Subject: Plate filler for our hire fleet

We hire laboratory equipment to diagnostic and research labs, a few weeks at a time. Many of them still fill 96-well plates by hand. We want a benchtop liquid dispensing workstation that fills eight wells at once, steps through the plate by itself and is set from its own screen. We would take about 200 a year.

It must take ANSI/SLAS plates, 127.76 x 85.48 mm, up to 44 mm high, with wells at 9 mm. It has to reach every well, and a place to prime into without the plate being taken out. Doses are 0.05 to 1 ml of watery reagent, drawn from a bottle on the left. 1 ml in all 96 wells should take no more than 60 s. The eight channels must be adjustable to within 3% of each other. Needles are standard Luer ones (ISO 80369-7). Users must be able to change tubing and needles without tools.

Hirers are not gentle. A loaded plate weighs up to 0.5 kg, but somebody will lean on its holder with 50 N, and that must not bend it. Needles that come down on a hand may press with 15 N at most. A spilt plate must not reach drives or electronics. The machine is wiped with 70% alcohol and works in rooms up to 30 °C.

It has 400 mm of bench width, 320 mm of depth and 620 mm under a shelf, not counting the tubes to the bottle. One person carries it, so 16 kg at most. Our adapters give 24 V and 100 W through a 5.5 x 2.5 mm plug.

We can pay about 3,000 euros each. We assume you have the usual machine shop and assembly room, with suppliers for castings, mouldings, extrusions, sheet work, springs, coatings and circuit boards.

# The design

**What has to move**

A plate has twelve columns, so the needles must shift 99 mm relative to it, and about 31 mm more to reach a priming trough. Either the needles travel or the plate does. Travelling needles would make the machine narrower, but eight tubes would flex sideways at every step. I move the plate. A carrier 163 mm long with 140 mm of stroke sweeps 303 mm, which fits in the 400 mm of bench.

The needles then only rise and fall, by 50 mm. At the bottom their tips stand 4 mm over the trough's floor and 4.5 mm over the floors of the deep wells. In the working position they clear a 44 mm plate by 9.5 mm.

For metering I weigh eight syringes against a peristaltic pump. Syringes dose more finely, but they need valves and seals that must be cleaned between hires. In a peristaltic pump the liquid meets only a tube, a nipple, a needle holder and a needle. The pump wins.

It sits to the left of the needles, above the plate's path. The screen is 196 mm wide over its bezel; beside a 355 mm housing it would break the width limit, so it goes on top, leaning back 30 degrees. That makes the machine 550 mm high.

**One plate that everything hangs on**

The three drives must agree with each other. I fix them all to one upright of 6.35 mm aluminium plate, with the wet side in front and the drives behind. Grooves 1 mm deep locate both rails. One 42 mm bore centres the pump head from the front and the motor's spacer from behind. The upright stands on a 1.9 mm steel pan with a gusset at each end.

**Pump**

Twelve dips of 20 mm each way at 20 mm/s take 24 s, and eleven steps at 50 mm/s take 2 s. That leaves 2.8 s for each 1 ml dose. The tube has a 1 mm bore and lies at a radius of 13.9 mm, so a turn sweeps 0.785 mm² x 87.3 mm = 69 µl. Less what the six rollers displace, I estimate 57 µl. The dose therefore needs about 370 rpm, and I allow 600.

I estimate that eight tubes ask 0.27 N m. A NEMA 23 stepper of 1.2 N m holding torque still has about 0.45 N m at full speed.

Each channel has its own cartridge, which snaps on a rod and latches under a bar, so a tube is changed by hand. An eccentric wheel in the cartridge trims the squeeze at seven clicks, about 0.08 mm apart at the track. With 1,600 cartridges a year, milling that hook, latch and track each time would eat the price, so cartridge and wheel are moulded. In return the cartridge needs draft, even walls and slides in the mould.

The end plates are milled acetal. Acetal creeps under a screw, so steel sleeves and the hook rod carry the clamping force to the wall.

**Carrier and spills**

The carrier hangs from a bracket on a size 12 rail behind the wall. A toothed belt drives it: 0.28 N m at the driver's current, over a 6.37 mm pulley radius, gives 44 N. A loaded carrier weighs under 1 kg and asks 1 N for each m/s², plus friction, so this is ample. A screw would do too, but it would be slower and gain nothing here.

With 50 N on the carrier's front edge, the bracket's weakest section is at the tapped holes of its sensor flag: 50 x 117.5 / (30 x 4²/6) = 73 MPa. At a front corner the push also twists it: 50 x 81.5 / (0.3 x 30 x 4²) = 28 MPa of shear, or about 88 MPa in all. Aluminium 6061-T6 yields at about 275 MPa. Pads under the carrier stand 1.5 mm over the deck and land there before the bracket bends for good.

The bracket needs a slot 178 mm long in the wall, right where liquid gets spilt. A wiper would rub and wear. Instead the slot's sill stands 10 mm over the deck, and behind it an apron of the upright hangs 5 mm lower than the sill. The bracket cranks down round the apron's edge with at least 0.7 mm of room. Drips fall off the crank into the pan, which has drain holes.

**Needles that meet a hand**

A Tr8 x 2 screw holds the comb when power is cut, but it can also push hard: 0.11 N m gives about 120 N at 35% efficiency. A nut fixed to the slide would put that into a finger. So the nut sits in a lifter that carries the slide from below, and only a pair of magnets pulls the slide down. They should part at about 8 N; with about 1.5 N of comb weight, the needles press with about 10 N.

The comb's arm leaves through an upright slot. A thin strip hangs on the arm and keeps the slot covered at every height.

**Housing at 200 a year**

A moulded housing of this size needs tools that 200 a year cannot repay at 3,000 euros a machine. I use 1.21 mm steel, laser cut, rolled, welded and powder coated, as a white shell and a blue liner. They meet over a 0.8 mm joint, with laps behind it along the front. The price also speaks for catalogue rails and for steppers without encoders.

**Heat, cables, service**

All motors and sensors stand still, so no cable moves; only the tubes flex. One controller sits high on the upright, away from the pump. The pump's driver loses about 4 W. A soft pad and an aluminium block lead this into the upright; the pad costs 4 x 0.0016 / (3 x 0.0004) = 5 K. A fan in the rear cover draws air through the side vents.

Assembly starts with pan, upright and gussets, then rails, carrier drive, comb drive, pump motor and controller. The shell is lowered over this frame and the liner slides in from the front. Pump head, comb and carrier follow, then cartridges and tubes. Eight screws free the rear cover, and its fan lead has a loop, so the cover can be set down before it is unplugged.

**Check against the brief**

- 200 a year: met by the choice of processes; only the cartridge and its wheel need moulds.
- Plate, every well, priming place: met. The carrier works from -64.5 to +65.8 mm within ±70 mm.
- 0.05 to 1 ml: to be tested. 0.05 ml is just under one turn. The tubes reach about 170 mm past the left side, towards the bottle.
- 1 ml in 96 wells within 60 s: 12 x (1.75 + 2) + 2 = 47 s by calculation; the flow is to be tested.
- Channels within 3%: to be tested. The trim is there for it.
- Luer needles: met in size, with a 6% cone 4 mm at its tip and 7.5 mm long; leakage and pull-off are to be tested.
- Tubes and needles without tools: met. The holders and nipples are wetted too, and need a key.
- 0.5 kg, and 50 N of leaning: met, about 88 MPa at a corner against 275.
- 15 N on a hand: about 10 N; the magnets' pull is to be tested.
- Spills: to be tested with a poured plate.
- 70% alcohol: not shown yet; powder coat, glued joints and the polycarbonate button need a wiping test. The bezel and light bar are PETG, which withstands alcohol and can be glued; acrylic can craze.
- 30 °C: to be tested. I estimate 100 °C inside the pump's driver.
- Size: met without the supply plug, 360 x 288 x 550 mm over button and fuse cap. The supply plug has to fit in the 38 mm left behind its socket; the buyer must tell its length, and a longer one must become an angled plug.
- 16 kg: met on estimate. I budget 12 kg, and adding up the pieces points nearer 14.
- 24 V, 100 W: about 60 W estimated, to be tested. The socket suits the 5.5 x 2.5 mm plug.
- Own screen: met.
- 3,000 euros: not costed; quotes are still needed. Sheet housing, catalogue drives and open-loop steppers serve it.

Some weak spots remain. The needle pitch is fixed, so only 9 mm plates can be filled. Without encoders, a stalled axis must be homed again. If the carrier moves while the needles are down, it stalls at about 5.5 N a needle, which is about where a needle bends. This stays open: the controller must hold the carrier until the comb's home sensor shows the needles up. There is no emergency stop; the latching power button cuts the drives. A risk assessment must settle before release whether that is enough.

design.py (build123d, millimetres) builds the pieces and their assembly, and ends with product, the parts list, where each made piece names the folder of its shop programs. Its other words: bodies: what moves as one, the first standing still; joins: how the copies of a body hold; joints: a tree, each at 0 in the pose drawn; holds_by: the pair that keeps a setting, or hand, or load; stops: copies that meet at the end of a range; couples: gears, screws, belts and cables; cables: drawn only; order: each copy with the way it comes from, and how far; show: about six seconds of the product at work; slings: cloth or cord fast to two bodies; in_place: wound, tied or threaded where it sits; carries: the load of its use; yearly: how many are made in a year; spec: the ratings, loads, sizes and flows of such a product; turn: leaves its place by turning; drives: what moves each axis; tools: tool points with their payload; unit: two parts of one bought reducer or screw. Part 1 of 4:

FILE: design.py
"""Liquid dispensing workstation: an eight-channel peristaltic pump, a needle comb on a lift, and a plate carrier.

x runs to the right, y to the rear, z up. The bench is z = 0, the blue wall is y = 0, the needles stand at x = 0.
"""
import math

from build123d import *


# ---- Housing
WIDTH, DEPTH, HEIGHT = 355, 280, 550
HALF, FRONT, BACK = WIDTH / 2, -DEPTH / 2, DEPTH / 2
SKIN, SHEET = 1.21, 1.9  # 18 gauge covers, 14 gauge frame
SEAM, ROOT = 0.2, 0.1  # gap between small coated pieces, and at a weld
JOINT = 0.8  # between shell and liner
PAN_GAP = 0.3  # at each side of the pan; the open foot of the shell springs over it
RAMP, RAMP_BACK, LAP_WELD = 5, 4, 12  # laps behind the joint: their slope, where it starts behind the white edge, and the welded leg
LAP_L, LAP_FLANGE, DECK_GAP = 270, 12, 0.3
STAY_Z, STAY_L, STAY_IN, STAY_SCREW_X, STAY_PITCH = 222, 196, 155, 162, 55
INNER = HALF - SKIN
CORNER = 25
LEAN = 30  # of the screen face from upright, and of roof, seam and soffit from level
SIN, COS, TAN = math.sin(math.radians(LEAN)), math.cos(math.radians(LEAN)), math.tan(math.radians(LEAN))
FOOT_H, BAND_TOP, DECK_TOP = 21, 69, 79
APEX_Y = -14.5
FACE_L, CAP_L = 147, 12  # white and blue lengths of the screen face
ROOF_R = 100
RIM_W, RIM_TOP_R, RIM_LOW_R = 33, 60, 20
SOFFIT_Z, SOFFIT_R = 335.5, 30  # where the soffit's plane meets the wall
VENTS, VENT_PITCH, VENT_TOP = 48, 7.13, 411.5
VENT_W, VENT_H, VENT_DROP = 7, 5, 5.5
VENT_WEB = 4  # to the rear edge, a land for the roof's laser weld
SIDE_SCREWS = [(6, 62), (38.5, 41)]  # y, z
BUTTON_Y, BUTTON_Z, BUTTON_HOLE = -2, 458, 16.2
SCREEN_S, SCREEN_W, SCREEN_H = 68, 151, 85  # middle, down the face from the apex
BEZEL_S, BEZEL_W, BEZEL_H, BEZEL_R, BEZEL_T = 70, 196, 116, 8, 1
GLASS_W, GLASS_H, GLASS_T = 165, 100, 5.5  # 7 inch panel
FOAM_T = 1  # squeezed to 0.7 between bezel and glass
SCREEN_STUDS = [(x, y - SCREEN_S) for x in (-90, 90) for y in (-45, 45)]
LIGHT_Z, LIGHT_L, LIGHT_H, LIGHT_T = 45, 125, 5, 1.5
LIGHT_STUDS = (-80, 80)
LIGHT_BOARD = (172, 14)
SPACER_L = {"screen": 5, "light": 6}
STUD_FLANGE = 1
PCB = 1.6
FEET = [(x, y) for x in (-147, 147) for y in (-111, 111)]
FOOT_SEAT = 5.6
CLINCH = {2.5: (4.2, 6.3, 1.5), 3: (4.2, 6.3, 1.5), 4: (5.4, 7.9, 2), 5: (6.4, 8.7, 2)}  # hole, body, height
LEAD_IN, EDGE = 0.5, 0.3  # chamfers of seats and of small ends
CLEAR = {2: 2.4, 2.5: 2.9, 3: 3.4, 4: 4.5, 5: 5.5}

# ---- Back of the housing
HATCH_Z, HATCH_W, HATCH_H = 231, 296, 306  # low enough for a key on the belt's tensioner
COVER_LAP, COVER_RIM = 14, 7.5
COVER_SCREWS = [(x * (HATCH_W / 2 + COVER_RIM), HATCH_Z + z * (HATCH_H / 2 + COVER_RIM)) for x in (-1, 0, 1) for z in (-1, 0, 1) if x or z]
BACK_SCREWS = [(x, 32.5) for x in (-140, 0, 140)]  # through the shell into the base pan
BAFFLE_X, BAFFLE_Z, BAFFLE_L, BAFFLE_LEG, BAFFLE_PITCH = 161, 225, 360, 22, 340
BAFFLE_SCREW_X = 170
FAN_AT, FAN_S, FAN_T, FAN_PITCH, FAN_BORE = (70, 335), 60, 25, 50, 57
JACK_AT, FUSE_AT = (80, 51), (45, 51)  # in the shell under the hatch, so that the cover carries only the fan
RELIEF_AT, RELIEF_BORE = (125, 59), 4  # the clip that grips the supply wires
TAB_X, TAB_W, TAB_LEG, TAB_HOLE = 128, 16, 19, 12

# ---- Frame
FLOOR = FOOT_H + SHEET
PAN_X, PAN_Y = INNER - PAN_GAP, BACK - SKIN - PAN_GAP
DECK_SEAT = DECK_TOP - SKIN - DECK_GAP  # top of the flanges that bear the deck
PAN_DRAINS, PAN_DRAIN_D = [(x, 16) for x in (-80, 0, 80)], 6
UPRIGHT_T, UPRIGHT_X = 6.35, 170
UPRIGHT_TOP, UPRIGHT_SHOULDER = 392, 285
REAR = SKIN + UPRIGHT_T  # the face that carries the drives
UPRIGHT_SCREWS = (-100, 0, 100)
WINDOWS = [(-88, 158, 76, 52), (48, 352, 26, 40), (102, 335, 66, 74), (68, 172, 32, 84), (136, 223, 28, 60)]  # x, z, width, height
CABLE_HOLE, GROMMET_D, GROMMET_BORE = (122, 42), 14, 10  # the light's plug passes through it
LINER_STUDS = [(x, z) for x in (-140, 140) for z in (178, 268)]
GUSSET_L, GUSSET_FLANGE, GUSSET_HOLE, GUSSET_HOLES = 95, 17, 11, (25, 80)
CLIPS = [(100, 235, 0), (100, 160, 0), (45, 55, 90), (-60, 55, 90)]  # x, z of the loop, and its turn
CLIP_BORE, CLIP_REACH = 10, 12
BASE_HATCH_Y, BASE_HATCH_W, BASE_HATCH_H = -99, 190, 54  # the light board comes out through it
BASE_SCREWS = [(s * (BASE_HATCH_W / 2 + COVER_RIM), BASE_HATCH_Y) for s in (-1, 1)]

# ---- Size 12 profile rails and NEMA motors
RAIL_W, RAIL_PITCH, RAIL_H, RAIL_SEAT = 12, 25, 13, 3.5
GROOVE_DEEP, GUIDE_PLAY = 1, 0.05  # the grooves that locate the rails; their play, and that of the comb's arm in its slide
RAIL_BED = REAR - GROOVE_DEEP
BLOCK = RAIL_BED + RAIL_H  # the carriages' top face
BLOCK_W, BLOCK_ACROSS = 27, 20
BLOCK_ROOM = 0.3  # beside the unground side of the comb's carriage
BUMPER_D, BUMPER_SEAT, BUMPER_OFF = 10, 5, 11.5
NEMA17 = dict(side=42.3, pitch=31, pilot=22, caps=(8, 9), plug=13.8)
NEMA23 = dict(side=56.4, pitch=47.14, pilot=38.1, caps=(5, 14), plug=17.3)
X_MOTOR_L, Z_MOTOR_L, PUMP_MOTOR_L = 40, 34, 56
BRACKET_W, BRACKET_LEG, BRACKET_HOLES, BRACKET_DROP = 44, 30, 25, 22
SENSOR_PITCH, SENSOR_EAR, SENSOR_H = 19, 3, 15
FLAG_PITCH, FLAG_REACH = 10, 19

# ---- Carrier axis
ROW_Y = -58  # middle of the plate and of the needle row
X_STROKE = 70  # each way
CARRIER_Z, CARRIER_L, CARRIER_W, CARRIER_FLOOR, CARRIER_H = 84.5, 163, 93, 3.5, 9.5
TONGUE_TOP, TONGUE_TIP = CARRIER_Z + CARRIER_H, ROW_Y + CARRIER_W / 2  # the tongue lies level with the carrier's rim, high over a spill
X_RAIL_Z, X_RAIL_L, X_BLOCK_L, X_BLOCK_HOLES = TONGUE_TOP + BLOCK_W / 2, 190, 45.4, 20  # rail and belt lie over the slot, out of the wet
POST_FLAT, POST_RAMP = 9, 8
PLATE_X, PLATE_L, PLATE_W, PLATE_H, WELL_PITCH = 15, 127.76, 85.48, 44, 9  # ANSI/SLAS 1 and 4
FLUTE, FLUTE_H = 1.5, 38
POCKET_L, POCKET_W, POCKET_R, DIVIDER = 128.3, 86, 1.5, 3.3  # for the largest plate, 128.01 x 85.73 with R1.58 corners
FUNNEL_H, FUNNEL_SLOPE = 3, 30  # leads in a plate that is set down 2 mm aside
TROUGH_X, TROUGH_L, TROUGH_W, TROUGH_H, TROUGH_WALL = -65.8, 85.4, 26, 14, 1.5
DRAIN_Z, DRAIN_D, DRAIN_WALL, DRAIN_NOTCH = 3.6, 4, 5, 9
DRAIN_SEAT = DRAIN_D - 0.03  # reamed, so that the elbow's spigot seals in it
ELBOW_OUT, ELBOW_LEG, ELBOW_BORE = 8.5, 10, 2.6  # turns a drain hose to the left, along the wall
TONGUE_T, TONGUE_W, LEG_T, LEG_H = 4, 36, 6, 27.5
LEDGE_L = 10  # of the carrier, under the tongue's tip
PADS, PAD_H = (130, 64), 4  # they land on the deck before a hand bends the bracket
TONGUE_SCREWS = [(x, TONGUE_TIP + 4) for x in (-12, 12)]
X_SLOT_L, X_SLOT_H = 2 * X_STROKE + TONGUE_W + 2, TONGUE_T + 1.6
X_SLOT_Z = TONGUE_TOP - TONGUE_T / 2
# A labyrinth closes the slot: behind it an apron of the upright hangs to 5 under the sill, and the bracket cranks down round its edge
RECESS_L, RECESS_DEEP, RECESS_TOP, RECESS_R = X_SLOT_L + 8, 5, TONGUE_TOP + 2, 5  # in the upright's front; what is left behind it is the apron
CRANK, CRANK_GAP, SHOULDER_W = 11, 0.7, 4  # the drop, its room to wall and apron, and the shoulder under the carriage
CRANK_LOW, APRON_LOW, APRON_GAP = TONGUE_TOP - CRANK - TONGUE_T, TONGUE_TOP - CRANK + 1, 6.5
BRACKET_WAY = (-46, 30, 42)  # left, right and sill of the window through which the bracket goes in, under the apron
X_FLAG = (-14, 13)  # x, y of its first screw, under the crank
X_SENSOR = (-101, CRANK_LOW - SKIN / 2)
BELT_PITCH, BELT_W, BELT_BACK, BELT_LAND, BELT_TOOTH, PULLEY_TEETH = 2, 6, 0.38, 0.25, 0.7, 20  # GT2
PULLEY_R = PULLEY_TEETH * BELT_PITCH / (2 * math.pi)
PULLEY_X = 130  # motor at the left, idler at the right
LEG_BACK = BLOCK + LEG_T
DRIVE_Y = round(LEG_BACK + BELT_BACK + PULLEY_R, 2)  # axes of the pulleys and of the lead screw
X_MOTOR_Z, PULLEY_HUB = X_RAIL_Z + 12, 7
IDLER_L, IDLER_SLOTS, IDLER_DROP = 10.6, 22, 12
IDLER_Z = X_RAIL_Z - IDLER_L / 2
CLAMP_T, CLAMP_L, CLAMP_H, CLAMP_PITCH = 4, 12, 22, 15

# ---- Comb axis
Z_UP, Z_DOWN = 2, 48  # at the lower stop the tips stand 4 over the trough's floor
Z_SLOT_W, Z_SLOT_LOW, Z_SLOT_TOP = 8, 154, 229.5
STRIP_W, STRIP_T, STRIP_LAP, STRIP_PLAY, STRIP_EYE = 12, 0.5, 3, 0.3, 0.2  # its lap over the slot's ends, its room in the channel, and round the arm
STRIP_LOW, STRIP_TOP = Z_SLOT_LOW - Z_UP - STRIP_LAP, Z_SLOT_TOP + Z_DOWN + STRIP_LAP
BAR_Z, BAR_S, BAR_TIP, BAR_ROOT, BAR_NOSE, BAR_ROUND = 219, 12, -98.5, -20, 4, 3
BAR_SCREWS, BAR_SCREW_Z, BAR_GAP = (ROW_Y - 3 * WELL_PITCH, ROW_Y + 3 * WELL_PITCH), 2.5, 0.3
LAP_SCREWS, LAP_X, LAP_END, HEAD_END = (-14, -6.3), -1, -3, -0.8  # the arm's head laps the bar in front of the wall
ARM_T, ARM_SEAT, ARM_PITCH = 6, 1.5, 6
NEEDLES = [ROW_Y + (k - 3.5) * WELL_PITCH for k in range(8)]
HOLDER_D, HOLDER_TOP, HOLDER_BORE = 4.76, 235, 1.7
COLLAR_D, COLLAR_L, COLLAR_Z = 5.5, 2.5, -1.5  # a holder is clamped on its full diameter; its collar, inside the bar, sets the needle's height
COLLAR_GROOVE = (NEEDLES[-1] - NEEDLES[0] + COLLAR_D, COLLAR_L + 0.2, COLLAR_D / 2 + 0.15)  # straight length, width, depth from the needles' plane
NIPPLE_D, NIPPLE_BODY, NIPPLE_SHANK, NIPPLE_SEAT = 3.2, 3, 6, 2
NECK_D, NECK_L, BARB_D, BARB_TIP, BARB_L = 1.6, 3, 1.9, 1.3, 3
NIPPLE_BORES, NIPPLE_STEP = (0.8, 1.1), 2.5
HUB_TOP, HUB_L, TIP_Z = 209, 17, 141.5
LUER_TIP, LUER_L, LUER_TAPER, LUER_MOUTH = 4, 7.5, 0.06, 4.29  # ISO 80369-7 cone and socket
LUER_IN = round((LUER_MOUTH + 0.04 - LUER_TIP) / LUER_TAPER, 1)  # a hub is pushed on until it is 0.04 tight
Z_RAIL_X, Z_RAIL_Z, Z_RAIL_L, Z_BLOCK_L, Z_BLOCK_HOLES = 24, 186, 115, 34.7, 15
SLIDE_Z, SLIDE_H, SLIDE_T, SLIDE_LEFT, SLIDE_RIGHT, SHELF_T = 212, 28, 7, -8, 46, 7
SCREW_X, Z_MOTOR_Z, SCREW_L, LEAD, NUT_CIRCLE, NUT_FLANGE, NUT_BORE = -22, 262, 120, 2, 16, 3.5, 10.4  # Tr8 x 2
LIFTER_W, LIFTER_T, LIFTER_BACK, LIFTER_GAP, SCREW_ROOM = 24, 10, 16.5, 1, 11  # the nut's block floats by its gap to the upright
LIFTER_TOP = SLIDE_Z + SLIDE_H / 2 - SHELF_T
MAGNET_D, MAGNET_H, MAGNET_OFF = 6, 3, 11
Z_FLAG_Z = 9  # its first screw over the slide's middle
Z_SENSOR = (SLIDE_RIGHT + SKIN / 2, 239)

# ---- Pump; u and v run right and up from its axis
PUMP_X, PUMP_Z = -104, 226
CHANNELS, CHANNEL_PITCH = 8, 8
STAND_OFF, REAR_PLATE_T, FRONT_PLATE_T = 1, 10, 11
GASKET_T = 1.5  # closed-cell foam, squeezed to the stand-off
STACK = CHANNELS * CHANNEL_PITCH
PUMP_Y = -STAND_OFF - REAR_PLATE_T - STACK / 2
CHANNEL_Y = [PUMP_Y + (k - (CHANNELS - 1) / 2) * CHANNEL_PITCH for k in range(CHANNELS)]
PUMP_LEFT, PUMP_RIGHT, PUMP_TOP, PUMP_LOW = -42.5, 43.5, 26, -34.9
PUMP_OUTLINE = [(PUMP_LEFT, PUMP_LOW, 3), (8, PUMP_LOW, 3), (8, -25, 3.5), (27, -25, 2), (PUMP_RIGHT, -8.5, 2), (PUMP_RIGHT, PUMP_TOP, 3), (PUMP_LEFT, PUMP_TOP, 3)]
PUMP_PANEL = [(-39.5, -32, 2), (5, -32, 2), (5, -22, 5), (17, -22, 2), (34, -5, 2), (34, 4, 1), (40.5, 4, 2), (40.5, 23, 2), (-39.5, 23, 2)]
PANEL_DEEP = 0.7
HOOK, FIXING = (-31.7, -12.7), (31.7, -12.7)  # the head's standard fixing holes
PAD_D = 7.5
PUMP_PADS = [(HOOK, 12), ((-34, 18), PAD_D), ((34, 18), PAD_D), ((-18, -28), PAD_D)]  # the head stands on these and on the fixing sleeve's foot
REAR_POCKETS, REAR_POCKET_DEEP = [((-8, -29), 26, 6), ((-37, -26.5), 5, 11)], 5  # middle, width, height
STACKING, STACKING_D = [(-18.5, 0), (18.5, 0)], 4
ROD_D, ROD_WALL, ROD_SEAT, ROD_EDGE = 6.35, 0.89, 3, 0.2
ROD_SINK, FIXING_SINK = (7.4, 4), (7.4, 2)  # both screws of the head are driven from the front, the right one through the front plate's hole
# Steel sleeves and the hook rod carry both screws' clamping force from their heads to the wall, so that none goes through the acetal
CUP_D, CUP_T = 11, 4  # the flange that seats the rod
SLEEVE_GRIP, SLEEVE_LEAD = 0.06, 0.15  # how tight a sleeve is in its plate, and its lead-in
FRONT_SLEEVE, REAR_SLEEVE = (6.2, FRONT_PLATE_T - ROD_SINK[1]), (8, REAR_PLATE_T + STAND_OFF)  # hole and length
FIXING_SLEEVE = (5, REAR_PLATE_T - FIXING_SINK[1])
BAR_SIDE, BAR_SEAT, BAR_HOLE, BAR_SINK = 6.35, 8.5, 5, 2.7
LATCH_BAR = (PUMP_RIGHT - BAR_SIDE / 2, -1.8)
LOWER_BAR = (-28, PUMP_LOW + BAR_SIDE / 2)
BEARING = (12, 21, 5)  # 6801
ROLLERS, ROLLER_R, ROLLER_D, ROLLER_L = 6, 10, 7.94, 61.3
DISC_D, DISC_T, CORE_D, SHOULDER_D = 28, 3, 11, 14.5
BUSH, BUSH_FLANGE, BUSH_PLAY = (3, 4.5, 5), (7.5, 0.75), 0.04  # its bore is E10 in an H7 seat; the flange takes the end thrust
DISC_IN = ROLLER_L / 2 + BUSH_FLANGE[1] + 0.1
JOURNAL, JOURNAL_D = DISC_IN + DISC_T + 0.5, BEARING[0] + 0.01  # k6
ROTOR_NOSE, ROTOR_NECK, ROTOR_TAIL, END_D, TANG_T = 42.5, 44, 55, 11.8, 3
NOSE_SLOT = (9, 2.5, 3)
TANG_LEAD, FORK_LEAD = 0.8, 1.4  # the tang finds the fork from 20 degrees off
TUBE_D, TUBE_BORE = 3, 1
TUBE_STOP = (5, 2.5)  # collars bonded on the tube, which keep the rollers from dragging it through
SQUEEZE = 0.15  # of the tube's two walls, at the middle click
TRACK_LIFT = 0.3  # how far the tube opens the gap: draft 0.04, the play of hook, latch, wheel and roller 0.16, and 0.1 of bending at 12 N a roller
TRACK_R = round(ROLLER_R + ROLLER_D / 2 + (1 - SQUEEZE) * (TUBE_D - TUBE_BORE) - TRACK_LIFT, 1)
CARTRIDGE_T, DRAFT, TUBE_SLOT, SLOT_TOP = 7.9, 0.6, 2.6, 8.3
LEGS, LEG_IN, BOW_LOW, BOW_TOP, LIP_BACK = (-42, 39), 32.6, 35, 52.5, 2
HOOK_R, HOOK_THROAT, HOOK_MOUTH = 5.7, 6, 10.5  # the hook snaps over its rod
LATCH_BITE, LATCH_PRELOAD = 1.8, 0.04
STOP_FORK = (21.5, 25.5)  # on the stiff lever, for the tube's outlet stop
TRIM_R, TRIM_PAD, TRIM_T, TRIM_THROW, TRIM_PIN = 10, 32.2, 3, 0.9, (3, 6)  # the eccentric ratchet wheel
TRIM_TAB, TRIM_EYE = (15, 4.5), 1.6  # the finger tab's reach to its eye, and its width
TRIM_AT = (29.4, TRIM_PAD + TRIM_R)
CLICKS, CLICK, CLICK_R, CLICK_DEEP, PAWL_R, PAWL_T = 7, 10, 11.2, 0.4, 0.7, 1.6  # a click moves the track by 0.08
INLET_V, OUTLET_V, TUBE_BEND = 1, 5, 8
INLET = [(-351, 93), (-320, 102.5), (-295, 101.5), (-272, 92), (-251, 82.5), (-230, 79.5), (-211, 86.5), (-201, 103), (-197, 135), (-194, 170), (-187, 195),
         (-175, 213), (-161, 223.5)]
ARCH = [(-38, 237, 0), (-29.5, 252, 0), (-28, 275, 0), (-23, 295, 0.03), (-7, 303.5, 0.15), (9, 296, 0.4), (14.5, 279, 0.7), (7, 261, 0.93)]  # x, z, share of the way to the needle's y
SPACER_T, SPIGOT_D, SPIGOT_L = 30, 42, 3
PILOT_D, PILOT_L, PILOT_BORE = SPIGOT_D - 0.1, 5, 22  # head and motor are centred in one bore of the upright
COUPLING_D, COUPLING_L, COUPLING_Y, COUPLING_SCREWS = 19.05, 28, 4, (17, 24)

# ---- Controller
BOARD_AT, BOARD_W, BOARD_H, BOARD_LIFT = (85, 335), 130, 100, 10
BOARD_HOLES = [(x * (BOARD_W / 2 - 5), y * (BOARD_H / 2 - 5)) for x in (-1, 1) for y in (-1, 1)]
SOCKETS = {"supply": (-44, -42), "carrier motor": (-14, -42), "comb motor": (14, -42), "pump motor": (42, -42), "button": (-44, 43), "fan": (-26, 43),
           "screen": (-6, 43), "light": (12, 43), "carrier home": (28, 43), "comb home": (44, 43)}
LIGHT_SOCKET = (70, 0)
DRIVER_RISE = 18  # of each stepper driver over its socket
HEAT_AT = (BOARD_AT[0] - SOCKETS["pump motor"][0], BOARD_AT[1] + SOCKETS["pump motor"][1] + DRIVER_RISE)  # x, z behind the pump's driver
GAP_PAD_S, GAP_PAD_T, GAP_PAD_FITTED = 20, 2, 1.6
HEAT_L, HEAT_W, HEAT_R, HEAT_T = 40, 22, 5, BOARD_LIFT + GROOVE_DEEP - GAP_PAD_FITTED
HEAT_PITCH, HEAT_COUNTERBORE, HEAT_PLAY = 29, (6.5, 4), 0.3

X, Y, Z = Vector(1, 0, 0), Vector(0, 1, 0), Vector(0, 0, 1)
UP, DOWN = (Align.CENTER, Align.CENTER, Align.MIN), (Align.CENTER, Align.CENTER, Align.MAX)
FACE = Plane((0, APEX_Y, HEIGHT), X, (0, -COS, SIN))  # the screen face: y up the slope, z outward
ROOF = Plane((0, APEX_Y, HEIGHT), X, (0, SIN, COS))  # the roof: y to the rear, z outward
SOFFIT = Plane((0, 0, SOFFIT_Z), X, (0, -SIN, -COS))  # y to the front, z outward
BOARD = Plane((BOARD_AT[0], REAR + BOARD_LIFT, BOARD_AT[1]), -X, Y)
LIGHT = Plane((0, FRONT + SKIN + STUD_FLANGE + SPACER_L["light"] + PCB, LIGHT_Z), X, -Y)
PUMP = Plane((PUMP_X, PUMP_Y, PUMP_Z), X, -Y)


def on_face(down, inward=0):
    """y and z of a point down the screen face and behind it."""
    return APEX_Y - down * SIN + inward * COS, HEIGHT - down * COS - inward * SIN


BROW_Y, BROW_TOP = on_face(FACE_L + CAP_L)
MITRE = Plane((0, BROW_Y, BROW_TOP), X, Z + ROOF.z_dir)
ROOF_KNEE = (BACK, HEIGHT - (BACK - APEX_Y) * TAN)
KNEE = math.tan(math.radians(45 - LEAN / 2))  # set-back of a bend between a slope and an upright, for each mm of depth


def square(a, b=None):
    return [(x * a / 2, y * (b or a) / 2) for x in (-1, 1) for y in (-1, 1)]


def rail_holes(length):
    count = int((length - 10) // RAIL_PITCH) + 1
    return [(k - (count - 1) / 2) * RAIL_PITCH for k in range(count)]


X_RAIL_SCREWS = [(x, X_RAIL_Z) for x in rail_holes(X_RAIL_L)]
Z_RAIL_SCREWS = [(Z_RAIL_X, Z_RAIL_Z + z) for z in rail_holes(Z_RAIL_L)]
GROOVES = [((0, X_RAIL_Z), X_RAIL_L + 1, 0), ((Z_RAIL_X, Z_RAIL_Z), Z_RAIL_L + 1, 90)]  # middle, straight length, turn
BUMPERS = [(s * (X_STROKE + X_BLOCK_L / 2 + BUMPER_D / 2), X_RAIL_Z + BUMPER_OFF) for s in (-1, 1)] + [
    (Z_RAIL_X - BUMPER_OFF, SLIDE_Z + end + s * (Z_BLOCK_L + BUMPER_D) / 2) for end, s in ((-Z_DOWN, -1), (Z_UP, 1))] + [
    (SCREW_X, LIFTER_TOP - LIFTER_T - Z_DOWN - BUMPER_D / 2)]
STAY_HOLES = (-1.5 * STAY_PITCH, -0.5 * STAY_PITCH, 0.5 * STAY_PITCH, 1.5 * STAY_PITCH)
STAY_SCREWS = [(s * STAY_SCREW_X, STAY_Z + z) for s in (-1, 1) for z in STAY_HOLES if STAY_Z + z < UPRIGHT_SHOULDER]
SENSOR_SCREWS = [(X_SENSOR[0], X_SENSOR[1] + s * SENSOR_PITCH / 2) for s in (-1, 1)] + [(Z_SENSOR[0] + s * SENSOR_PITCH / 2, Z_SENSOR[1]) for s in (-1, 1)]
BRACKET_SCREWS = [(x + s * BRACKET_HOLES / 2, z - BRACKET_DROP) for x, z in ((-PULLEY_X, X_MOTOR_Z), (SCREW_X, Z_MOTOR_Z)) for s in (-1, 1)] + [
    (PULLEY_X + s * IDLER_SLOTS / 2, IDLER_Z - IDLER_DROP) for s in (-1, 1)]
GUSSET_SCREWS = [(s * (UPRIGHT_X - GUSSET_HOLE), FLOOR + h) for s in (-1, 1) for h in GUSSET_HOLES]
GUSSET_FEET = [(s * (UPRIGHT_X - GUSSET_HOLE), REAR + h) for s in (-1, 1) for h in GUSSET_HOLES]
CLIP_SCREWS = [(x, z + CLIP_REACH) if turn else (x + CLIP_REACH, z) for x, z, turn in CLIPS]
RELIEF_SCREW = (RELIEF_AT[0], RELIEF_AT[1] - CLIP_REACH)
STANDOFFS = [(BOARD_AT[0] + x, BOARD_AT[1] + z) for x, z in BOARD_HOLES]
HEAT_HOLES = [(s * HEAT_PITCH / 2, 0) for s in (-1, 1)]
HEAT_SCREWS = [(HEAT_AT[0] + x, HEAT_AT[1] + z) for x, z in HEAT_HOLES]
PUMP_SCREWS = [(PUMP_X + u, PUMP_Z + v) for u, v in (HOOK, FIXING)]
SPACER_SCREWS = [(PUMP_X + u, PUMP_Z + v) for u, v in square(NEMA23["pitch"])]
NUT_SCREWS = square(NUT_CIRCLE / math.sqrt(2))
ROLLER_AT = [(ROLLER_R * math.sin(2 * math.pi * k / ROLLERS), ROLLER_R * math.cos(2 * math.pi * k / ROLLERS)) for k in range(ROLLERS)]


# ---- Sketches and features that several pieces share
def outline(points):
    """A polygon; a third number rounds its corner."""
    with BuildSketch() as shape:
        with BuildLine():
            Polyline(*[p[:2] for p in points], close=True)
        face = make_face().face()
        if face.normal_at().Z < 0:
            add(-face, mode=Mode.REPLACE)
        for p in points:
            if len(p) > 2:
                fillet(shape.vertices().sort_by_distance((p[0], p[1], 0))[0], p[2])
    return shape.sketch


def angle_section(a, b, t):
    """Sheet bent square at a radius of one thickness: legs a along x and b along y from the outer corner."""
    with BuildSketch() as section:
        with Locations((2 * t, 2 * t)):
            Circle(2 * t)
            Circle(t, mode=Mode.SUBTRACT)
        Rectangle(2 * t, 2 * t, align=Align.MIN, mode=Mode.INTERSECT)
        if a > 2 * t:
            with Locations((2 * t, 0)):
                Rectangle(a - 2 * t, t, align=Align.MIN)
        with Locations((0, 2 * t)):
            Rectangle(t, b - 2 * t, align=Align.MIN)
    return section.sketch


def lap_section(reach, flange):
    """A strip that is welded on y = 0, slopes away along x from the origin, and at reach is bent square to y."""
    half, rise = math.radians(RAMP / 2), reach * math.tan(math.radians(RAMP))
    return outline([(-LAP_WELD, 0), (0, 0, 2 * SKIN), (reach, rise, 2 * SKIN), (reach, flange), (reach - SKIN, flange),
                    (reach - SKIN, rise + SKIN * math.tan(math.pi / 4 - half), SKIN), (-SKIN * math.tan(half), SKIN, SKIN), (-LAP_WELD, SKIN)])


def front_plan(inset=0):
    """The housing's front with its two round corners."""
    with BuildSketch() as plan:
        with Locations((0, 2 * CORNER)):
            RectangleRounded(WIDTH - 2 * inset, 4 * CORNER - 2 * inset, CORNER - inset)
        Rectangle(2 * WIDTH, 2 * CORNER, mode=Mode.INTERSECT)
    return plan.sketch


def front_strip():
    return front_plan() - front_plan(SKIN)


def mitred_strip(plane, top, low):
    """The front strip along a plane's normal, between two slanted cuts; its edges stay square to the sheet."""
    core = extrude(plane * front_plan(SKIN), amount=2 * CORNER, both=True, mode=Mode.PRIVATE)
    core = core.split(top, Keep.BOTTOM).split(low, Keep.TOP)
    skin = [f for f in core.faces() if abs(f.normal_at().dot(plane.z_dir)) < 1e-6 and f.normal_at().dot(plane.y_dir) < 0]
    return Solid.thicken(Shell(skin), SKIN)


def bore(points, d, depth, plane=Plane.XY, point=False):
    """Holes that go into a plane, against its normal; a drilled one ends in the drill's point."""
    with BuildPart() as holes:
        with Locations(plane.location), Locations(*points):
            Cylinder(d / 2, depth, align=DOWN)
            if point:
                with Locations((0, 0, -depth)):
                    Cone(0, d / 2, 0.3 * d, align=DOWN)
    return holes.part


def lead_in(points, d, plane=Plane.XY, size=LEAD_IN):
    """The chamfer at the mouth of holes that go into a plane."""
    with BuildPart() as cones:
        with Locations(plane.location), Locations(*points):
            Cone(d / 2 - size, d / 2 + size, 2 * size, align=DOWN)
    return cones.part


TAP_DRILL = {2: 1.6, 2.5: 2.05, 3: 2.5, 4: 3.3, 5: 4.2}
RUN_OUT = 1.5  # drilled length under a blind thread


def tapped(points, d, depth, plane=Plane.XY):
    return bore(points, d, depth, plane) + bore(points, TAP_DRILL[d], depth + RUN_OUT, plane, point=True)


def turned(profile):
    """A solid of revolution about z from (radius, z) corners."""
    with BuildPart() as solid:
        with BuildSketch(Plane.XZ):
            add(outline(profile))
        revolve(axis=Axis.Z)
    return solid.part


def seam_points(gap):
    """The line between white and blue on a side, moved toward the blue by gap."""
    y, z = on_face(FACE_L + gap, CORNER)
    rim, low = RIM_W - gap, BAND_TOP + gap
    return [(y, z), (rim, z - (rim - y) * TAN, RIM_TOP_R - gap), (rim, low, RIM_LOW_R - gap), (FRONT + CORNER + ROOT, low)]


SIDES = (Plane.YZ.offset(INNER), Plane.YZ.offset(-HALF))


# ---- White shell: hood, front band, roof, laps, stays and tabs, welded, ground flush and coated as one
def make_hood():
    side = outline([*seam_points(0), (FRONT + CORNER + ROOT, FOOT_H), (BACK, FOOT_H), (*ROOF_KNEE, ROOF_R), on_face(0, CORNER)])
    vent = outline([(0, -VENT_DROP), (-VENT_W, 0, 0.3), (-VENT_W, -VENT_H), (0, -VENT_DROP - VENT_H, 0.3)])
    with BuildPart() as hood:
        extrude(ROOF * front_strip(), amount=FACE_L, dir=-ROOF.z_dir)
        with BuildSketch(*SIDES):
            add(side)
            with Locations(*[(BACK - VENT_WEB, VENT_TOP - k * VENT_PITCH) for k in range(VENTS)]):
                add(vent, mode=Mode.SUBTRACT)
            with Locations(*SIDE_SCREWS):
                Circle(CLEAR[2.5] / 2, mode=Mode.SUBTRACT)
        extrude(amount=SKIN)
        with BuildSketch(FACE):
            with Locations((0, -SCREEN_S)):
                RectangleRounded(GLASS_W + 2, GLASS_H + 2, 1)
            with Locations(*SCREEN_STUDS):  # flush studs under the bezel
                Circle(1.5)
        extrude(amount=-SKIN, mode=Mode.SUBTRACT)
        with BuildSketch(SIDES[0]), Locations((BUTTON_Y, BUTTON_Z)):
            Circle(BUTTON_HOLE / 2)
        extrude(amount=SKIN, mode=Mode.SUBTRACT)
    return hood.part


def make_front_band():
    with BuildPart() as band:
        extrude(front_strip(), amount=BAND_TOP - FOOT_H, dir=Z)
        with BuildSketch(Plane.XZ), Locations((0, LIGHT_Z - FOOT_H)):
            SlotOverall(LIGHT_L + 0.3, LIGHT_H + 0.3)
        extrude(amount=-SKIN, mode=Mode.SUBTRACT)
    return band.part


def make_roof():
    y, z = ROOF_KNEE
    section = outline([on_face(0), (y, z, ROOF_R), (y, FOOT_H), (y - SKIN, FOOT_H), (y - SKIN, z - SKIN * KNEE, ROOF_R - SKIN), on_face(SKIN)])
    with BuildPart() as roof:
        extrude(Plane.YZ * section, amount=INNER - ROOT, both=True)
        with BuildSketch(ROOF):
            Rectangle(WIDTH, 2 * CORNER)
            add(front_plan(SKIN + ROOT), mode=Mode.SUBTRACT)
        extrude(amount=-SKIN, mode=Mode.SUBTRACT)
        with BuildSketch(Plane.XZ.offset(-BACK)):  # service hatch
            with Locations((0, HATCH_Z)):
                RectangleRounded(HATCH_W, HATCH_H, 10)
            with Locations(*COVER_SCREWS):
                Circle(CLINCH[3][0] / 2)
            with Locations(*BACK_SCREWS, *[(x, BAFFLE_Z + z) for x, z in square(2 * BAFFLE_SCREW_X, BAFFLE_PITCH)]):
                Circle(CLEAR[3] / 2)
            with Locations(RELIEF_SCREW):
                Circle(CLEAR[4] / 2)
            with Locations(JACK_AT, FUSE_AT):
                Circle(6.1)
        extrude(amount=SKIN, mode=Mode.SUBTRACT)
    return roof.part


def make_seam_lap():
    """Backs the joint along the front: one stiffens the hood's edge, the other bears the deck."""
    with BuildPart() as lap:
        extrude(lap_section(DECK_SEAT - BAND_TOP + RAMP_BACK, LAP_FLANGE), amount=LAP_L / 2, both=True)
    return lap.part


STAY_REACH = RIM_W + RAMP_BACK - REAR


def make_side_stay():
    """Ties a white side to the upright; the blue rim rides up its slope until the two are flush."""
    with BuildPart() as stay:
        extrude(lap_section(STAY_REACH, INNER - STAY_IN), amount=STAY_L / 2, both=True)
        add(bore([(INNER - STAY_SCREW_X, z) for z in STAY_HOLES], CLINCH[4][0], SKIN, Plane.YZ.offset(STAY_REACH)), mode=Mode.SUBTRACT)
    return stay.part


def make_shell_tab():
    with BuildPart() as tab:
        extrude(Plane.YZ * angle_section(TAB_LEG, TAB_LEG, SKIN), amount=TAB_W / 2, both=True)
        with Locations((0, TAB_HOLE, SKIN)):
            Hole(CLINCH[3][0] / 2)
    return tab.part


def make_vent_baffle():
    with BuildPart() as baffle:
        extrude(angle_section(INNER - SEAM - BAFFLE_X, BAFFLE_LEG, SKIN), amount=BAFFLE_L / 2, both=True)
        with BuildSketch(Plane.XZ), Locations(*[(BAFFLE_SCREW_X - BAFFLE_X, s * BAFFLE_PITCH / 2) for s in (-1, 1)]):
            Circle(CLINCH[3][0] / 2)
        extrude(amount=-SKIN, mode=Mode.SUBTRACT)
    return baffle.part


def make_rear_cover():
    with BuildPart() as cover:
        with BuildSketch():
            with Locations((0, HATCH_Z)):
                RectangleRounded(HATCH_W + 2 * COVER_LAP, HATCH_H + 2 * COVER_LAP, 6)
            with Locations(*COVER_SCREWS):
                Circle(CLEAR[3] / 2, mode=Mode.SUBTRACT)
            with Locations(FAN_AT):
                with Locations(*square(FAN_PITCH)):
                    Circle(2.9, mode=Mode.SUBTRACT)
                for y in range(-24, 25, 6):  # finger guard
                    with Locations((0, y)):
                        SlotOverall(round(2 * math.sqrt((FAN_BORE / 2) ** 2 - y * y)), 4, mode=Mode.SUBTRACT)
        extrude(amount=SKIN)
    return cover.part


def make_bezel():
    with BuildPart() as bezel:
        with BuildSketch():
            RectangleRounded(BEZEL_W, BEZEL_H, BEZEL_R)
            with Locations((0, BEZEL_S - SCREEN_S)):
                RectangleRounded(SCREEN_W, SCREEN_H, 0.5, mode=Mode.SUBTRACT)
        extrude(amount=BEZEL_T)
    return bezel.part


def make_screen_gasket():
    with BuildPart() as gasket:
        with BuildSketch():
            RectangleRounded(GLASS_W, GLASS_H, 1)
            RectangleRounded(SCREEN_W + 2, SCREEN_H + 2, 1, mode=Mode.SUBTRACT)
        extrude(amount=FOAM_T)
    return gasket.part


def make_light_bar():
    with BuildPart() as bar:
        with BuildSketch():
            SlotOverall(LIGHT_L, LIGHT_H)
        extrude(amount=LIGHT_T)
        with BuildSketch():  # bonded behind the band
            SlotOverall(LIGHT_L + 6, LIGHT_H + 6)
        extrude(amount=-2)
    return bar.part


# ---- Blue liner: wall, brow, brow cap, deck and deck edge, welded, ground flush and coated as one
def make_wall():
    low, nose = DECK_TOP + ROOT, -BROW_Y / COS
    tip = (BROW_Y, SOFFIT_Z - BROW_Y * TAN)
    section = outline([(0, low), (0, SOFFIT_Z, SOFFIT_R), tip, (tip[0] + SKIN * SIN, tip[1] + SKIN * COS), (SKIN, SOFFIT_Z + SKIN * KNEE, SOFFIT_R + SKIN),
                       (SKIN, low)])
    r = CORNER - SKIN - ROOT
    with BuildPart() as wall:
        extrude(Plane.YZ * section, amount=INNER - ROOT, both=True)
        with BuildSketch(SOFFIT), Locations((0, nose - CORNER / COS)):  # the soffit fits inside the brow's corners
            Rectangle(WIDTH, 2 * CORNER, align=(Align.CENTER, Align.MIN))
            Rectangle(WIDTH - 2 * CORNER, 2 * r / COS, mode=Mode.SUBTRACT)
            with Locations((CORNER - HALF, 0), (HALF - CORNER, 0)):
                Ellipse(r, r / COS, mode=Mode.SUBTRACT)
        extrude(amount=-SKIN, mode=Mode.SUBTRACT)
        with BuildSketch(Plane.XZ):
            with Locations((0, (Z_SLOT_LOW + Z_SLOT_TOP) / 2)):
                SlotOverall(Z_SLOT_TOP - Z_SLOT_LOW, Z_SLOT_W, rotation=90)
            with Locations((0, X_SLOT_Z)):  # 10 over the deck; its ends reach past the carrier, and the blue apron stands behind it
                RectangleRounded(X_SLOT_L, X_SLOT_H, 1)
            with Locations((PUMP_X, PUMP_Z)):
                Circle(SPIGOT_D / 2 + 1)
            for at, d in zip(PUMP_SCREWS, (CLEAR[5], CLEAR[4])):  # the coat is masked round them, where the pump's sleeves stand
                with Locations(at):
                    Circle(d / 2)
        extrude(amount=-SKIN, mode=Mode.SUBTRACT)
    return wall.part


def make_brow():
    y = BROW_Y + CORNER
    mitre = (y, BROW_TOP - CORNER * math.tan(math.radians(LEAN / 2)))
    rim = outline([mitre, on_face(FACE_L + JOINT, CORNER + ROOT), *seam_points(JOINT)[1:], (FRONT + CORNER + ROOT, DECK_TOP), (0, DECK_TOP),
                   (0, SOFFIT_Z, SOFFIT_R), (y, SOFFIT_Z - y * TAN)])
    strip = mitred_strip(Plane((0, BROW_Y, BROW_TOP), X, Z), MITRE, Plane(SOFFIT.origin, X, -SOFFIT.z_dir))
    with BuildPart() as brow:
        add(strip)
        with BuildSketch(*SIDES):
            add(rim)
        extrude(amount=SKIN)
    return brow.part


def make_brow_cap():
    seam = ROOF.offset(-FACE_L - JOINT)
    strip = mitred_strip(seam, seam, MITRE.offset(ROOT))
    with BuildPart() as cap:
        add(strip)
    return cap.part


def make_deck():
    x, r = INNER - ROOT, CORNER - SKIN - ROOT
    with BuildPart() as deck:
        extrude(outline([(-x, FRONT + SKIN + ROOT, r), (x, FRONT + SKIN + ROOT, r), (x, SKIN - SEAM), (-x, SKIN - SEAM)]), amount=SKIN)
    return deck.part


def make_deck_edge():
    with BuildPart() as edge:
        extrude(front_strip(), amount=DECK_TOP - BAND_TOP - JOINT, dir=Z)
    return edge.part


# ---- Frame
def make_base_pan():
    x, y, bend = PAN_X, PAN_Y, 2 * SHEET
    flanges = [((x, 0), -X, DECK_SEAT, 224), ((-x, 0), X, DECK_SEAT, 224), ((0, y), -Y, 39, 300), ((0, -y), Y, 36, 220)]  # place, inward, top, length
    with BuildPart() as pan:
        with BuildSketch():
            add(outline([(bend - x, bend - y, 20), (x - bend, bend - y, 20), (x - bend, y - bend, 3), (bend - x, y - bend, 3)]))
            with Locations(*FEET):
                Circle(CLINCH[5][0] / 2, mode=Mode.SUBTRACT)
            with Locations(*GUSSET_FEET):
                Circle(CLEAR[4] / 2, mode=Mode.SUBTRACT)
            with Locations(*PAN_DRAINS):
                Circle(PAN_DRAIN_D / 2, mode=Mode.SUBTRACT)
            with Locations(*[(u, SKIN + UPRIGHT_T / 2) for u in UPRIGHT_SCREWS], *[(u, FRONT + SKIN + TAB_HOLE) for u in (-TAB_X, TAB_X)]):
                Circle(CLEAR[3] / 2, mode=Mode.SUBTRACT)
            with Locations((0, BASE_HATCH_Y)):
                RectangleRounded(BASE_HATCH_W, BASE_HATCH_H, 6, mode=Mode.SUBTRACT)
            with Locations(*BASE_SCREWS):
                Circle(CLINCH[3][0] / 2, mode=Mode.SUBTRACT)
        extrude(amount=SHEET)
        for place, inward, top, length in flanges:
            extrude(Plane(place, inward, inward.cross(Z)) * angle_section(0, top - FOOT_H, SHEET), amount=length / 2, both=True)
        with BuildSketch(Plane.YZ), Locations(*[(u, z - FOOT_H) for u, z in SIDE_SCREWS]):
            Circle(CLINCH[2.5][0] / 2)
        extrude(amount=HALF, both=True, mode=Mode.SUBTRACT)
        with BuildSketch(Plane.XZ.offset(-y)), Locations(*[(u, z - FOOT_H) for u, z in BACK_SCREWS]):
            Circle(CLINCH[3][0] / 2)
        extrude(amount=SHEET, mode=Mode.SUBTRACT)
    return pan.part


def make_base_cover():
    with BuildPart() as cover:
        with BuildSketch():
            with Locations((0, BASE_HATCH_Y)):
                RectangleRounded(BASE_HATCH_W + 2 * COVER_LAP, BASE_HATCH_H + 12, 6)
            with Locations(*BASE_SCREWS):
                Circle(CLEAR[3] / 2, mode=Mode.SUBTRACT)
        extrude(amount=SKIN)
    return cover.part


RAIL_SCREWS = X_RAIL_SCREWS + Z_RAIL_SCREWS
UPRIGHT_M3 = BUMPERS + SENSOR_SCREWS + STANDOFFS + HEAT_SCREWS + PUMP_SCREWS[1:]
UPRIGHT_M4 = BRACKET_SCREWS + GUSSET_SCREWS + CLIP_SCREWS + SPACER_SCREWS + PUMP_SCREWS[:1]
STUD_HOLE, STAY_HOLE, STAY_SINK, UPRIGHT_TAP = 7, 5.5, (9.5, 2.6), 10  # liner and shell can each be shifted 0.75 to even out the joint
UPRIGHT_FOOT, FOOT_TAPS = Plane((0, FLOOR, UPRIGHT_T / 2), X, -Y), [(u, 0) for u in UPRIGHT_SCREWS]


def crank_recess():
    with BuildSketch() as recess, Locations((0, RECESS_TOP)):
        RectangleRounded(RECESS_L, RECESS_TOP - CRANK_LOW + 1, RECESS_R, align=(Align.CENTER, Align.MAX))
    return recess.sketch


def strip_channel():
    """The cover strip runs in it, behind the wall; it is open at the top."""
    low, top = STRIP_LOW - Z_DOWN - 1, UPRIGHT_SHOULDER + STRIP_W
    with BuildSketch() as channel, Locations((0, (low + top) / 2)):
        SlotOverall(top - low, STRIP_W + 2 * STRIP_PLAY, rotation=90)
    return channel.sketch


def make_upright():
    """Drawn lying down: x as in the machine, y its height, z = 0 the face that carries the drives."""
    x, (left, right, sill) = UPRIGHT_X, BRACKET_WAY
    end, low, front = RECESS_L / 2 + 2, APRON_LOW - APRON_GAP, Plane.XY.offset(UPRIGHT_T)
    with BuildPart() as upright:
        with BuildSketch():
            add(outline([(-x, FLOOR, 1), (x, FLOOR, 1), (x, UPRIGHT_TOP, 6), (12, UPRIGHT_TOP, 6), (12, UPRIGHT_SHOULDER, 10), (-x, UPRIGHT_SHOULDER, 6)]))
            for u, v, w, h in WINDOWS:
                with Locations((u, v)):
                    RectangleRounded(w, h, 8, mode=Mode.SUBTRACT)
            with Locations((0, (Z_SLOT_LOW + Z_SLOT_TOP) / 2)):
                SlotOverall(Z_SLOT_TOP - Z_SLOT_LOW, Z_SLOT_W, rotation=90, mode=Mode.SUBTRACT)
            add(outline([(-end, APRON_LOW, 3), (-end, low, 3), (left, low, 3), (left, sill, 8), (right, sill, 8), (right, low, 3), (end, low, 3), (end, APRON_LOW, 3)]),
                mode=Mode.SUBTRACT)
            for points, d in ((RAIL_SCREWS + UPRIGHT_M3, 3), (UPRIGHT_M4, 4), (LINER_STUDS, STUD_HOLE), (STAY_SCREWS, STAY_HOLE), ([CABLE_HOLE], GROMMET_D),
                              ([(PUMP_X, PUMP_Z)], SPIGOT_D)):
                with Locations(*points):
                    Circle(d / 2, mode=Mode.SUBTRACT)
        extrude(amount=UPRIGHT_T)
        with BuildSketch():
            for middle, length, turn in GROOVES:
                with Locations(middle):
                    SlotCenterToCenter(length, RAIL_W + GUIDE_PLAY, rotation=turn)
            with Locations(HEAT_AT):
                RectangleRounded(HEAT_L + HEAT_PLAY, HEAT_W + HEAT_PLAY, HEAT_R)
        extrude(amount=GROOVE_DEEP, mode=Mode.SUBTRACT)
        extrude(front * crank_recess(), amount=-RECESS_DEEP, mode=Mode.SUBTRACT)
        extrude(front * strip_channel(), amount=-GROOVE_DEEP, mode=Mode.SUBTRACT)
        add(bore(STAY_SCREWS, *STAY_SINK, front), mode=Mode.SUBTRACT)
        add(lead_in([(PUMP_X, -PUMP_Z)], SPIGOT_D, Plane((0, 0, 0), X, -Z)), mode=Mode.SUBTRACT)
        add(tapped(FOOT_TAPS, 3, UPRIGHT_TAP, UPRIGHT_FOOT), mode=Mode.SUBTRACT)
    return upright.part


def make_gusset():
    """The web lies on z = 0; its two flanges are alike, so that one piece serves left and right."""
    bend, start = 2 * SHEET, 12
    middle, length = (start + GUSSET_L) / 2, GUSSET_L - start
    with BuildPart() as gusset:
        extrude(outline([(bend, start), (start, bend), (GUSSET_L, bend), (GUSSET_L, start, 2), (start, GUSSET_L, 2), (bend, GUSSET_L)]), amount=SHEET)
        for along, inward in ((X, Y), (Y, X)):
            extrude(Plane(along * middle, inward, inward.cross(Z)) * angle_section(0, GUSSET_FLANGE, SHEET), amount=length / 2, both=True)
            for h in GUSSET_HOLES:
                add(bore([(0, 0)], CLINCH[4][0], SHEET, Plane(along * h + Z * GUSSET_HOLE, Z, -inward)), mode=Mode.SUBTRACT)
    return gusset.part


def shelf(width, reach, leg):
    """An angle whose leg lies on y = 0 and hangs down from a shelf at z = 0."""
    return extrude(Plane((0, 0, 0), Y, -X) * angle_section(reach, leg, SHEET), amount=width / 2, both=True, mode=Mode.PRIVATE)


def make_motor_bracket():
    axis = DRIVE_Y - REAR
    with BuildPart() as bracket:
        add(shelf(BRACKET_W, axis + BRACKET_W / 2, BRACKET_LEG))
        with BuildSketch(), Locations((0, axis)):
            Circle(NEMA17["pilot"] / 2 + 0.1)
            with Locations(*square(NEMA17["pitch"])):
                Circle(CLEAR[3] / 2)
        extrude(amount=-SHEET, mode=Mode.SUBTRACT)
        with BuildSketch(Plane.XZ), Locations(*[(s * BRACKET_HOLES / 2, -BRACKET_DROP) for s in (-1, 1)]):
            Circle(CLEAR[4] / 2)
        extrude(amount=-SHEET, mode=Mode.SUBTRACT)
    return bracket.part

def make_idler_bracket():
    axis = DRIVE_Y - REAR
    with BuildPart() as bracket:
        add(shelf(BRACKET_W - 2, axis + 10, IDLER_DROP + 8))
        with Locations((0, axis)):
            Hole(CLINCH[5][0] / 2)
        with BuildSketch(Plane.XZ), Locations(*[(s * IDLER_SLOTS / 2, -IDLER_DROP) for s in (-1, 1)]):
            SlotCenterToCenter(6, CLEAR[4])  # slides to tension the belt
        extrude(amount=-SHEET, mode=Mode.SUBTRACT)
    return bracket.part


def make_flag():
    with BuildPart() as flag:
        extrude(outline([(-FLAG_REACH, 2, 0.5), (-5, 2, 1), (-5, -4, 1), (FLAG_PITCH + 5, -4, 1), (FLAG_PITCH + 5, 8.5, 1), (-FLAG_REACH, 8.5, 0.5)]), amount=SKIN)
        with Locations((0, 0, SKIN), (FLAG_PITCH, 0, SKIN)):
            Hole(CLEAR[3] / 2)
    return flag.part


# ---- Carrier
X_FLAG_TAPS = [(X_FLAG[0] + k * FLAG_PITCH, X_FLAG[1]) for k in (0, 1)]
LEG = Plane((0, LEG_BACK, X_RAIL_Z - TONGUE_TOP), X, Y)
CRANK_Y = (SKIN + CRANK_GAP, SKIN + RECESS_DEEP - CRANK_GAP, BLOCK - SHOULDER_W)  # front and back of the drop, and the shoulder's front
CLAMP_SCREWS, HEAD_SINK = [(0, s * CLAMP_PITCH / 2) for s in (-1, 1)], (5.9, 3)


def make_carrier_bracket():
    """The shoulder, level with the tongue's top at z = 0, bears on the carriage's ground side, which levels the carrier. Drips fall off the crank into the pan."""
    (front, back, shoulder), low = CRANK_Y, -CRANK - TONGUE_T
    section = outline([(TONGUE_TIP, 0), (TONGUE_TIP, -TONGUE_T), (front, -TONGUE_T), (front, low), (LEG_BACK, low), (LEG_BACK, LEG_H), (BLOCK, LEG_H), (BLOCK, 0),
                       (shoulder, 0), (shoulder, -CRANK), (back, -CRANK), (back, 0)])
    with BuildPart() as bracket:
        extrude(Plane.YZ * section, amount=TONGUE_W / 2, both=True)
        add([bore(TONGUE_SCREWS, CLEAR[3], TONGUE_T), bore(X_FLAG_TAPS, 3, TONGUE_T, Plane.XY.offset(-CRANK))], mode=Mode.SUBTRACT)
        for points, d, deep in ((square(X_BLOCK_HOLES, BLOCK_ACROSS), CLEAR[3], LEG_T), (square(X_BLOCK_HOLES, BLOCK_ACROSS), *HEAD_SINK), (CLAMP_SCREWS, 3, LEG_T)):
            add(bore(points, d, deep, LEG), mode=Mode.SUBTRACT)
    return bracket.part


CLAMP_W, CLAMP_LAND, CLAMP_GAP_W, CLAMP_GAP = BELT_W + 1, BELT_BACK + BELT_LAND - 0.1, 1.2, 0.9
CLAMP_GAPS = [(k + 0.5) * BELT_PITCH - CLAMP_L / 2 for k in range(CLAMP_L // BELT_PITCH)]


def make_belt_clamp():
    """Its face at z = 0 lies on the bracket; it squeezes the belt by 0.1, and the teeth lie in the gaps."""
    with BuildPart() as clamp:
        with BuildSketch():
            RectangleRounded(CLAMP_L + 0.8, CLAMP_H, 3)
            with Locations(*CLAMP_SCREWS):
                Circle(CLEAR[3] / 2, mode=Mode.SUBTRACT)
        extrude(amount=-CLAMP_T)
        Box(CLAMP_H, CLAMP_W, CLAMP_LAND, align=DOWN, mode=Mode.SUBTRACT)
        with BuildSketch(), Locations(*[(x, 0) for x in CLAMP_GAPS]):
            SlotCenterToCenter(CLAMP_W, CLAMP_GAP_W, rotation=90)
        extrude(amount=-CLAMP_LAND - CLAMP_GAP, mode=Mode.SUBTRACT)
    return clamp.part


POCKET_END = PLATE_X + POCKET_L / 2
DIVIDER_X = PLATE_X - POCKET_L / 2 - DIVIDER / 2
POCKETS = [(DIVIDER_X + DIVIDER / 2, POCKET_END), (-POCKET_END, DIVIDER_X - DIVIDER / 2)]
LONG_GAPS = [(POST_FLAT - CARRIER_L / 2, DIVIDER_X - POST_FLAT / 2), (DIVIDER_X + POST_FLAT / 2, CARRIER_L / 2 - POST_FLAT)]
CROSS_GAP = (POST_FLAT - CARRIER_W / 2, CARRIER_W / 2 - POST_FLAT)
LEDGE_TAPS = [(x, y - ROW_Y) for x, y in TONGUE_SCREWS]


def make_carrier():
    """Its rear wall stands full height, so that a spill runs off to the front and the sides."""
    x, y, w, rim = CARRIER_L / 2, CARRIER_W / 2, TONGUE_W / 2, Plane.XY.offset(CARRIER_H)
    with BuildPart() as carrier:
        extrude(outline([(-x, -y, 3), (x, -y, 3), (x, y, 3), (w, y, 2.5), (w, y + LEDGE_L, 2), (-w, y + LEDGE_L, 2), (-w, y, 2.5), (-x, y, 3)]), amount=CARRIER_H)
        with BuildSketch(rim), Locations((0, y)):  # the tongue's seat
            Rectangle(CARRIER_L, LEDGE_L, align=(Align.CENTER, Align.MIN))
        extrude(amount=-TONGUE_T, mode=Mode.SUBTRACT)
        for (a, b), deep, slope in zip(POCKETS, (FUNNEL_H, LEAD_IN), (FUNNEL_SLOPE, 45)):
            with BuildSketch(rim.offset(-deep)) as pocket, Locations(((a + b) / 2, 0)):
                RectangleRounded(b - a, POCKET_W, POCKET_R)
            extrude(amount=CARRIER_FLOOR - CARRIER_H + deep, mode=Mode.SUBTRACT)
            extrude(pocket.sketch, amount=deep, taper=-slope, mode=Mode.SUBTRACT)
        for plane, (a, b) in ((Plane.XZ, LONG_GAPS[0]), (Plane.XZ, LONG_GAPS[1]), (Plane.YZ.offset(-x), CROSS_GAP)):
            gap = outline([(a, CARRIER_H), (a + POST_RAMP, CARRIER_FLOOR), (b - POST_RAMP, CARRIER_FLOOR), (b, CARRIER_H)])
            extrude(plane * gap, amount=CARRIER_L, dir=plane.z_dir, mode=Mode.SUBTRACT)
        with Locations((TROUGH_X, y, CARRIER_FLOOR)):  # for the drain
            Box(DRAIN_NOTCH, LEDGE_L, CARRIER_H, align=UP, mode=Mode.SUBTRACT)
        add(bore(LEDGE_TAPS, 3, CARRIER_H, rim), mode=Mode.SUBTRACT)
    return carrier.part


DRAIN = Plane((0, TROUGH_L / 2, DRAIN_Z), X, Y)


def make_trough():
    with BuildPart() as trough:
        with BuildSketch():
            RectangleRounded(TROUGH_W, TROUGH_L, 5)
        extrude(amount=TROUGH_H)
        with BuildSketch(Plane.XY.offset(TROUGH_H)):
            RectangleRounded(TROUGH_W + 2.4, TROUGH_L + 2.4, 6.2)
        extrude(amount=-TROUGH_WALL)
        with BuildSketch(Plane.XY.offset(TROUGH_WALL)), Locations((0, (TROUGH_WALL - DRAIN_WALL) / 2)):
            RectangleRounded(TROUGH_W - 2 * TROUGH_WALL, TROUGH_L - TROUGH_WALL - DRAIN_WALL, 3.5)
        extrude(amount=TROUGH_H, mode=Mode.SUBTRACT)
        add(bore([(0, 0)], DRAIN_SEAT, DRAIN_WALL, DRAIN), mode=Mode.SUBTRACT)  # for the drain's elbow
    return trough.part


# ---- Comb
ARM_SCREWS = [(0, s * ARM_PITCH / 2) for s in (-1, 1)]
ARM_HOLES = [(x, z + BAR_Z - SLIDE_Z) for x, z in ARM_SCREWS]
SLIDE_SCREWS = [(Z_RAIL_X + x, z) for x, z in square(BLOCK_ACROSS, Z_BLOCK_HOLES)]
SLIDE_END = Plane((SLIDE_RIGHT, SLIDE_T / 2, Z_FLAG_Z), Y, X)
FLAG_TAPS, SLIDE_TAP = [(0, 0), (0, -FLAG_PITCH)], 6
SCREW_AT, MAGNET_AT = (SCREW_X, DRIVE_Y - BLOCK), (SCREW_X, DRIVE_Y - BLOCK + MAGNET_OFF)
SLIDE_GROOVES = [(0, ARM_T + GUIDE_PLAY), (Z_RAIL_X + BLOCK_ROOM / 2, BLOCK_W + BLOCK_ROOM)]  # one keeps the arm upright; the other's left flank bears on the carriage's ground side
MAGNET_GLUED, MAGNET_PRESSED = MAGNET_D + 0.1, MAGNET_D - 0.1  # for magnets within 0.05 of their size


def make_comb_slide():
    """Its shelf lies on the lifter, and the lead screw passes clear through it."""
    left, deep, under = SCREW_X - LIFTER_W / 2, SCREW_AT[1] + LIFTER_BACK, LIFTER_TOP - SLIDE_Z
    with BuildPart() as slide:
        with BuildSketch():
            add(outline([(left, -ARM_SEAT, 2), (SLIDE_RIGHT, -ARM_SEAT), (SLIDE_RIGHT, SLIDE_T), (SLIDE_LEFT, SLIDE_T, 3.5), (SLIDE_LEFT, deep, 6), (left, deep, 6)]))
            with Locations(SCREW_AT):
                Circle(SCREW_ROOM / 2, mode=Mode.SUBTRACT)
            for x, width in SLIDE_GROOVES:
                with Locations((x, -ARM_SEAT)):
                    Rectangle(width, 2 * ARM_SEAT, mode=Mode.SUBTRACT)
        extrude(amount=SLIDE_H / 2, both=True)
        with BuildSketch(Plane.XY.offset(under)):
            add(outline([(left, -ARM_SEAT), (SLIDE_LEFT, -ARM_SEAT), (SLIDE_LEFT, SLIDE_T), (0, SLIDE_T), (0, deep), (left, deep)]))
        extrude(amount=-SLIDE_H, mode=Mode.SUBTRACT)
        add(bore([MAGNET_AT], MAGNET_GLUED, MAGNET_H, Plane.XY.offset(under + MAGNET_H)), mode=Mode.SUBTRACT)
        add(bore(ARM_HOLES + SLIDE_SCREWS, CLEAR[3], SLIDE_T, Plane.XZ), mode=Mode.SUBTRACT)
        add(tapped(FLAG_TAPS, 3, SLIDE_TAP, SLIDE_END), mode=Mode.SUBTRACT)
    return slide.part


def make_lifter():
    """Holds the lead nut and lifts the slide from below; the upright keeps it from turning.

    Only a magnet draws the slide down after it. That lets go at about 8 N when the needles meet a hand or a lid, and the comb can be lifted off with the power cut.
    """
    w, nose = LIFTER_W / 2, REAR + LIFTER_GAP - DRIVE_Y
    with BuildPart() as lifter:
        extrude(outline([(-w, nose, 1), (w, nose, 1), (w, LIFTER_BACK, 6), (-w, LIFTER_BACK, 6)]), amount=-LIFTER_T)
        for points, d, deep in (([(0, 0)], NUT_BORE, LIFTER_T), (NUT_SCREWS, 3, LIFTER_T), ([(0, MAGNET_OFF)], MAGNET_PRESSED, MAGNET_H)):
            add(bore(points, d, deep), mode=Mode.SUBTRACT)
        add([lead_in([(0, MAGNET_OFF)], MAGNET_PRESSED, size=EDGE), lead_in([(0, 0)], NUT_BORE, Plane((0, 0, -LIFTER_T), X, -Z), EDGE)], mode=Mode.SUBTRACT)
    return lifter.part


ARM_HEEL = Plane((0, BLOCK, 0), X, Y)
ARM_TAP, SINK_D = 8.5, 6.8  # the countersink is for an ISO 10642 M3 head


def make_comb_arm():
    """Of one section from the wall to the slide, so that it passes the cover strip's eye."""
    h = BAR_S / 2
    with BuildPart() as arm:
        extrude(Plane.YZ * outline([(BAR_ROOT + SEAM, -h), (BLOCK, -h, LEAD_IN), (BLOCK, h, LEAD_IN), (BAR_ROOT + SEAM, h)]), amount=ARM_T / 2, both=True)
        with Locations((0, HEAD_END, 0)):
            Box(h, HEAD_END - BAR_ROOT - SEAM, BAR_S, align=(Align.MIN, Align.MAX, Align.CENTER))
        with Locations((LAP_X, LAP_END + SEAM, 0)):
            Box(ARM_T, 40, BAR_S, align=(Align.MAX, Align.MAX, Align.CENTER), mode=Mode.SUBTRACT)
        with Locations(*[Plane((h, y, 0), Y, X).location for y in LAP_SCREWS]):
            CounterSinkHole(CLEAR[3] / 2, SINK_D / 2, counter_sink_angle=90)
        add(tapped(ARM_SCREWS, 3, ARM_TAP, ARM_HEEL), mode=Mode.SUBTRACT)
    return arm.part
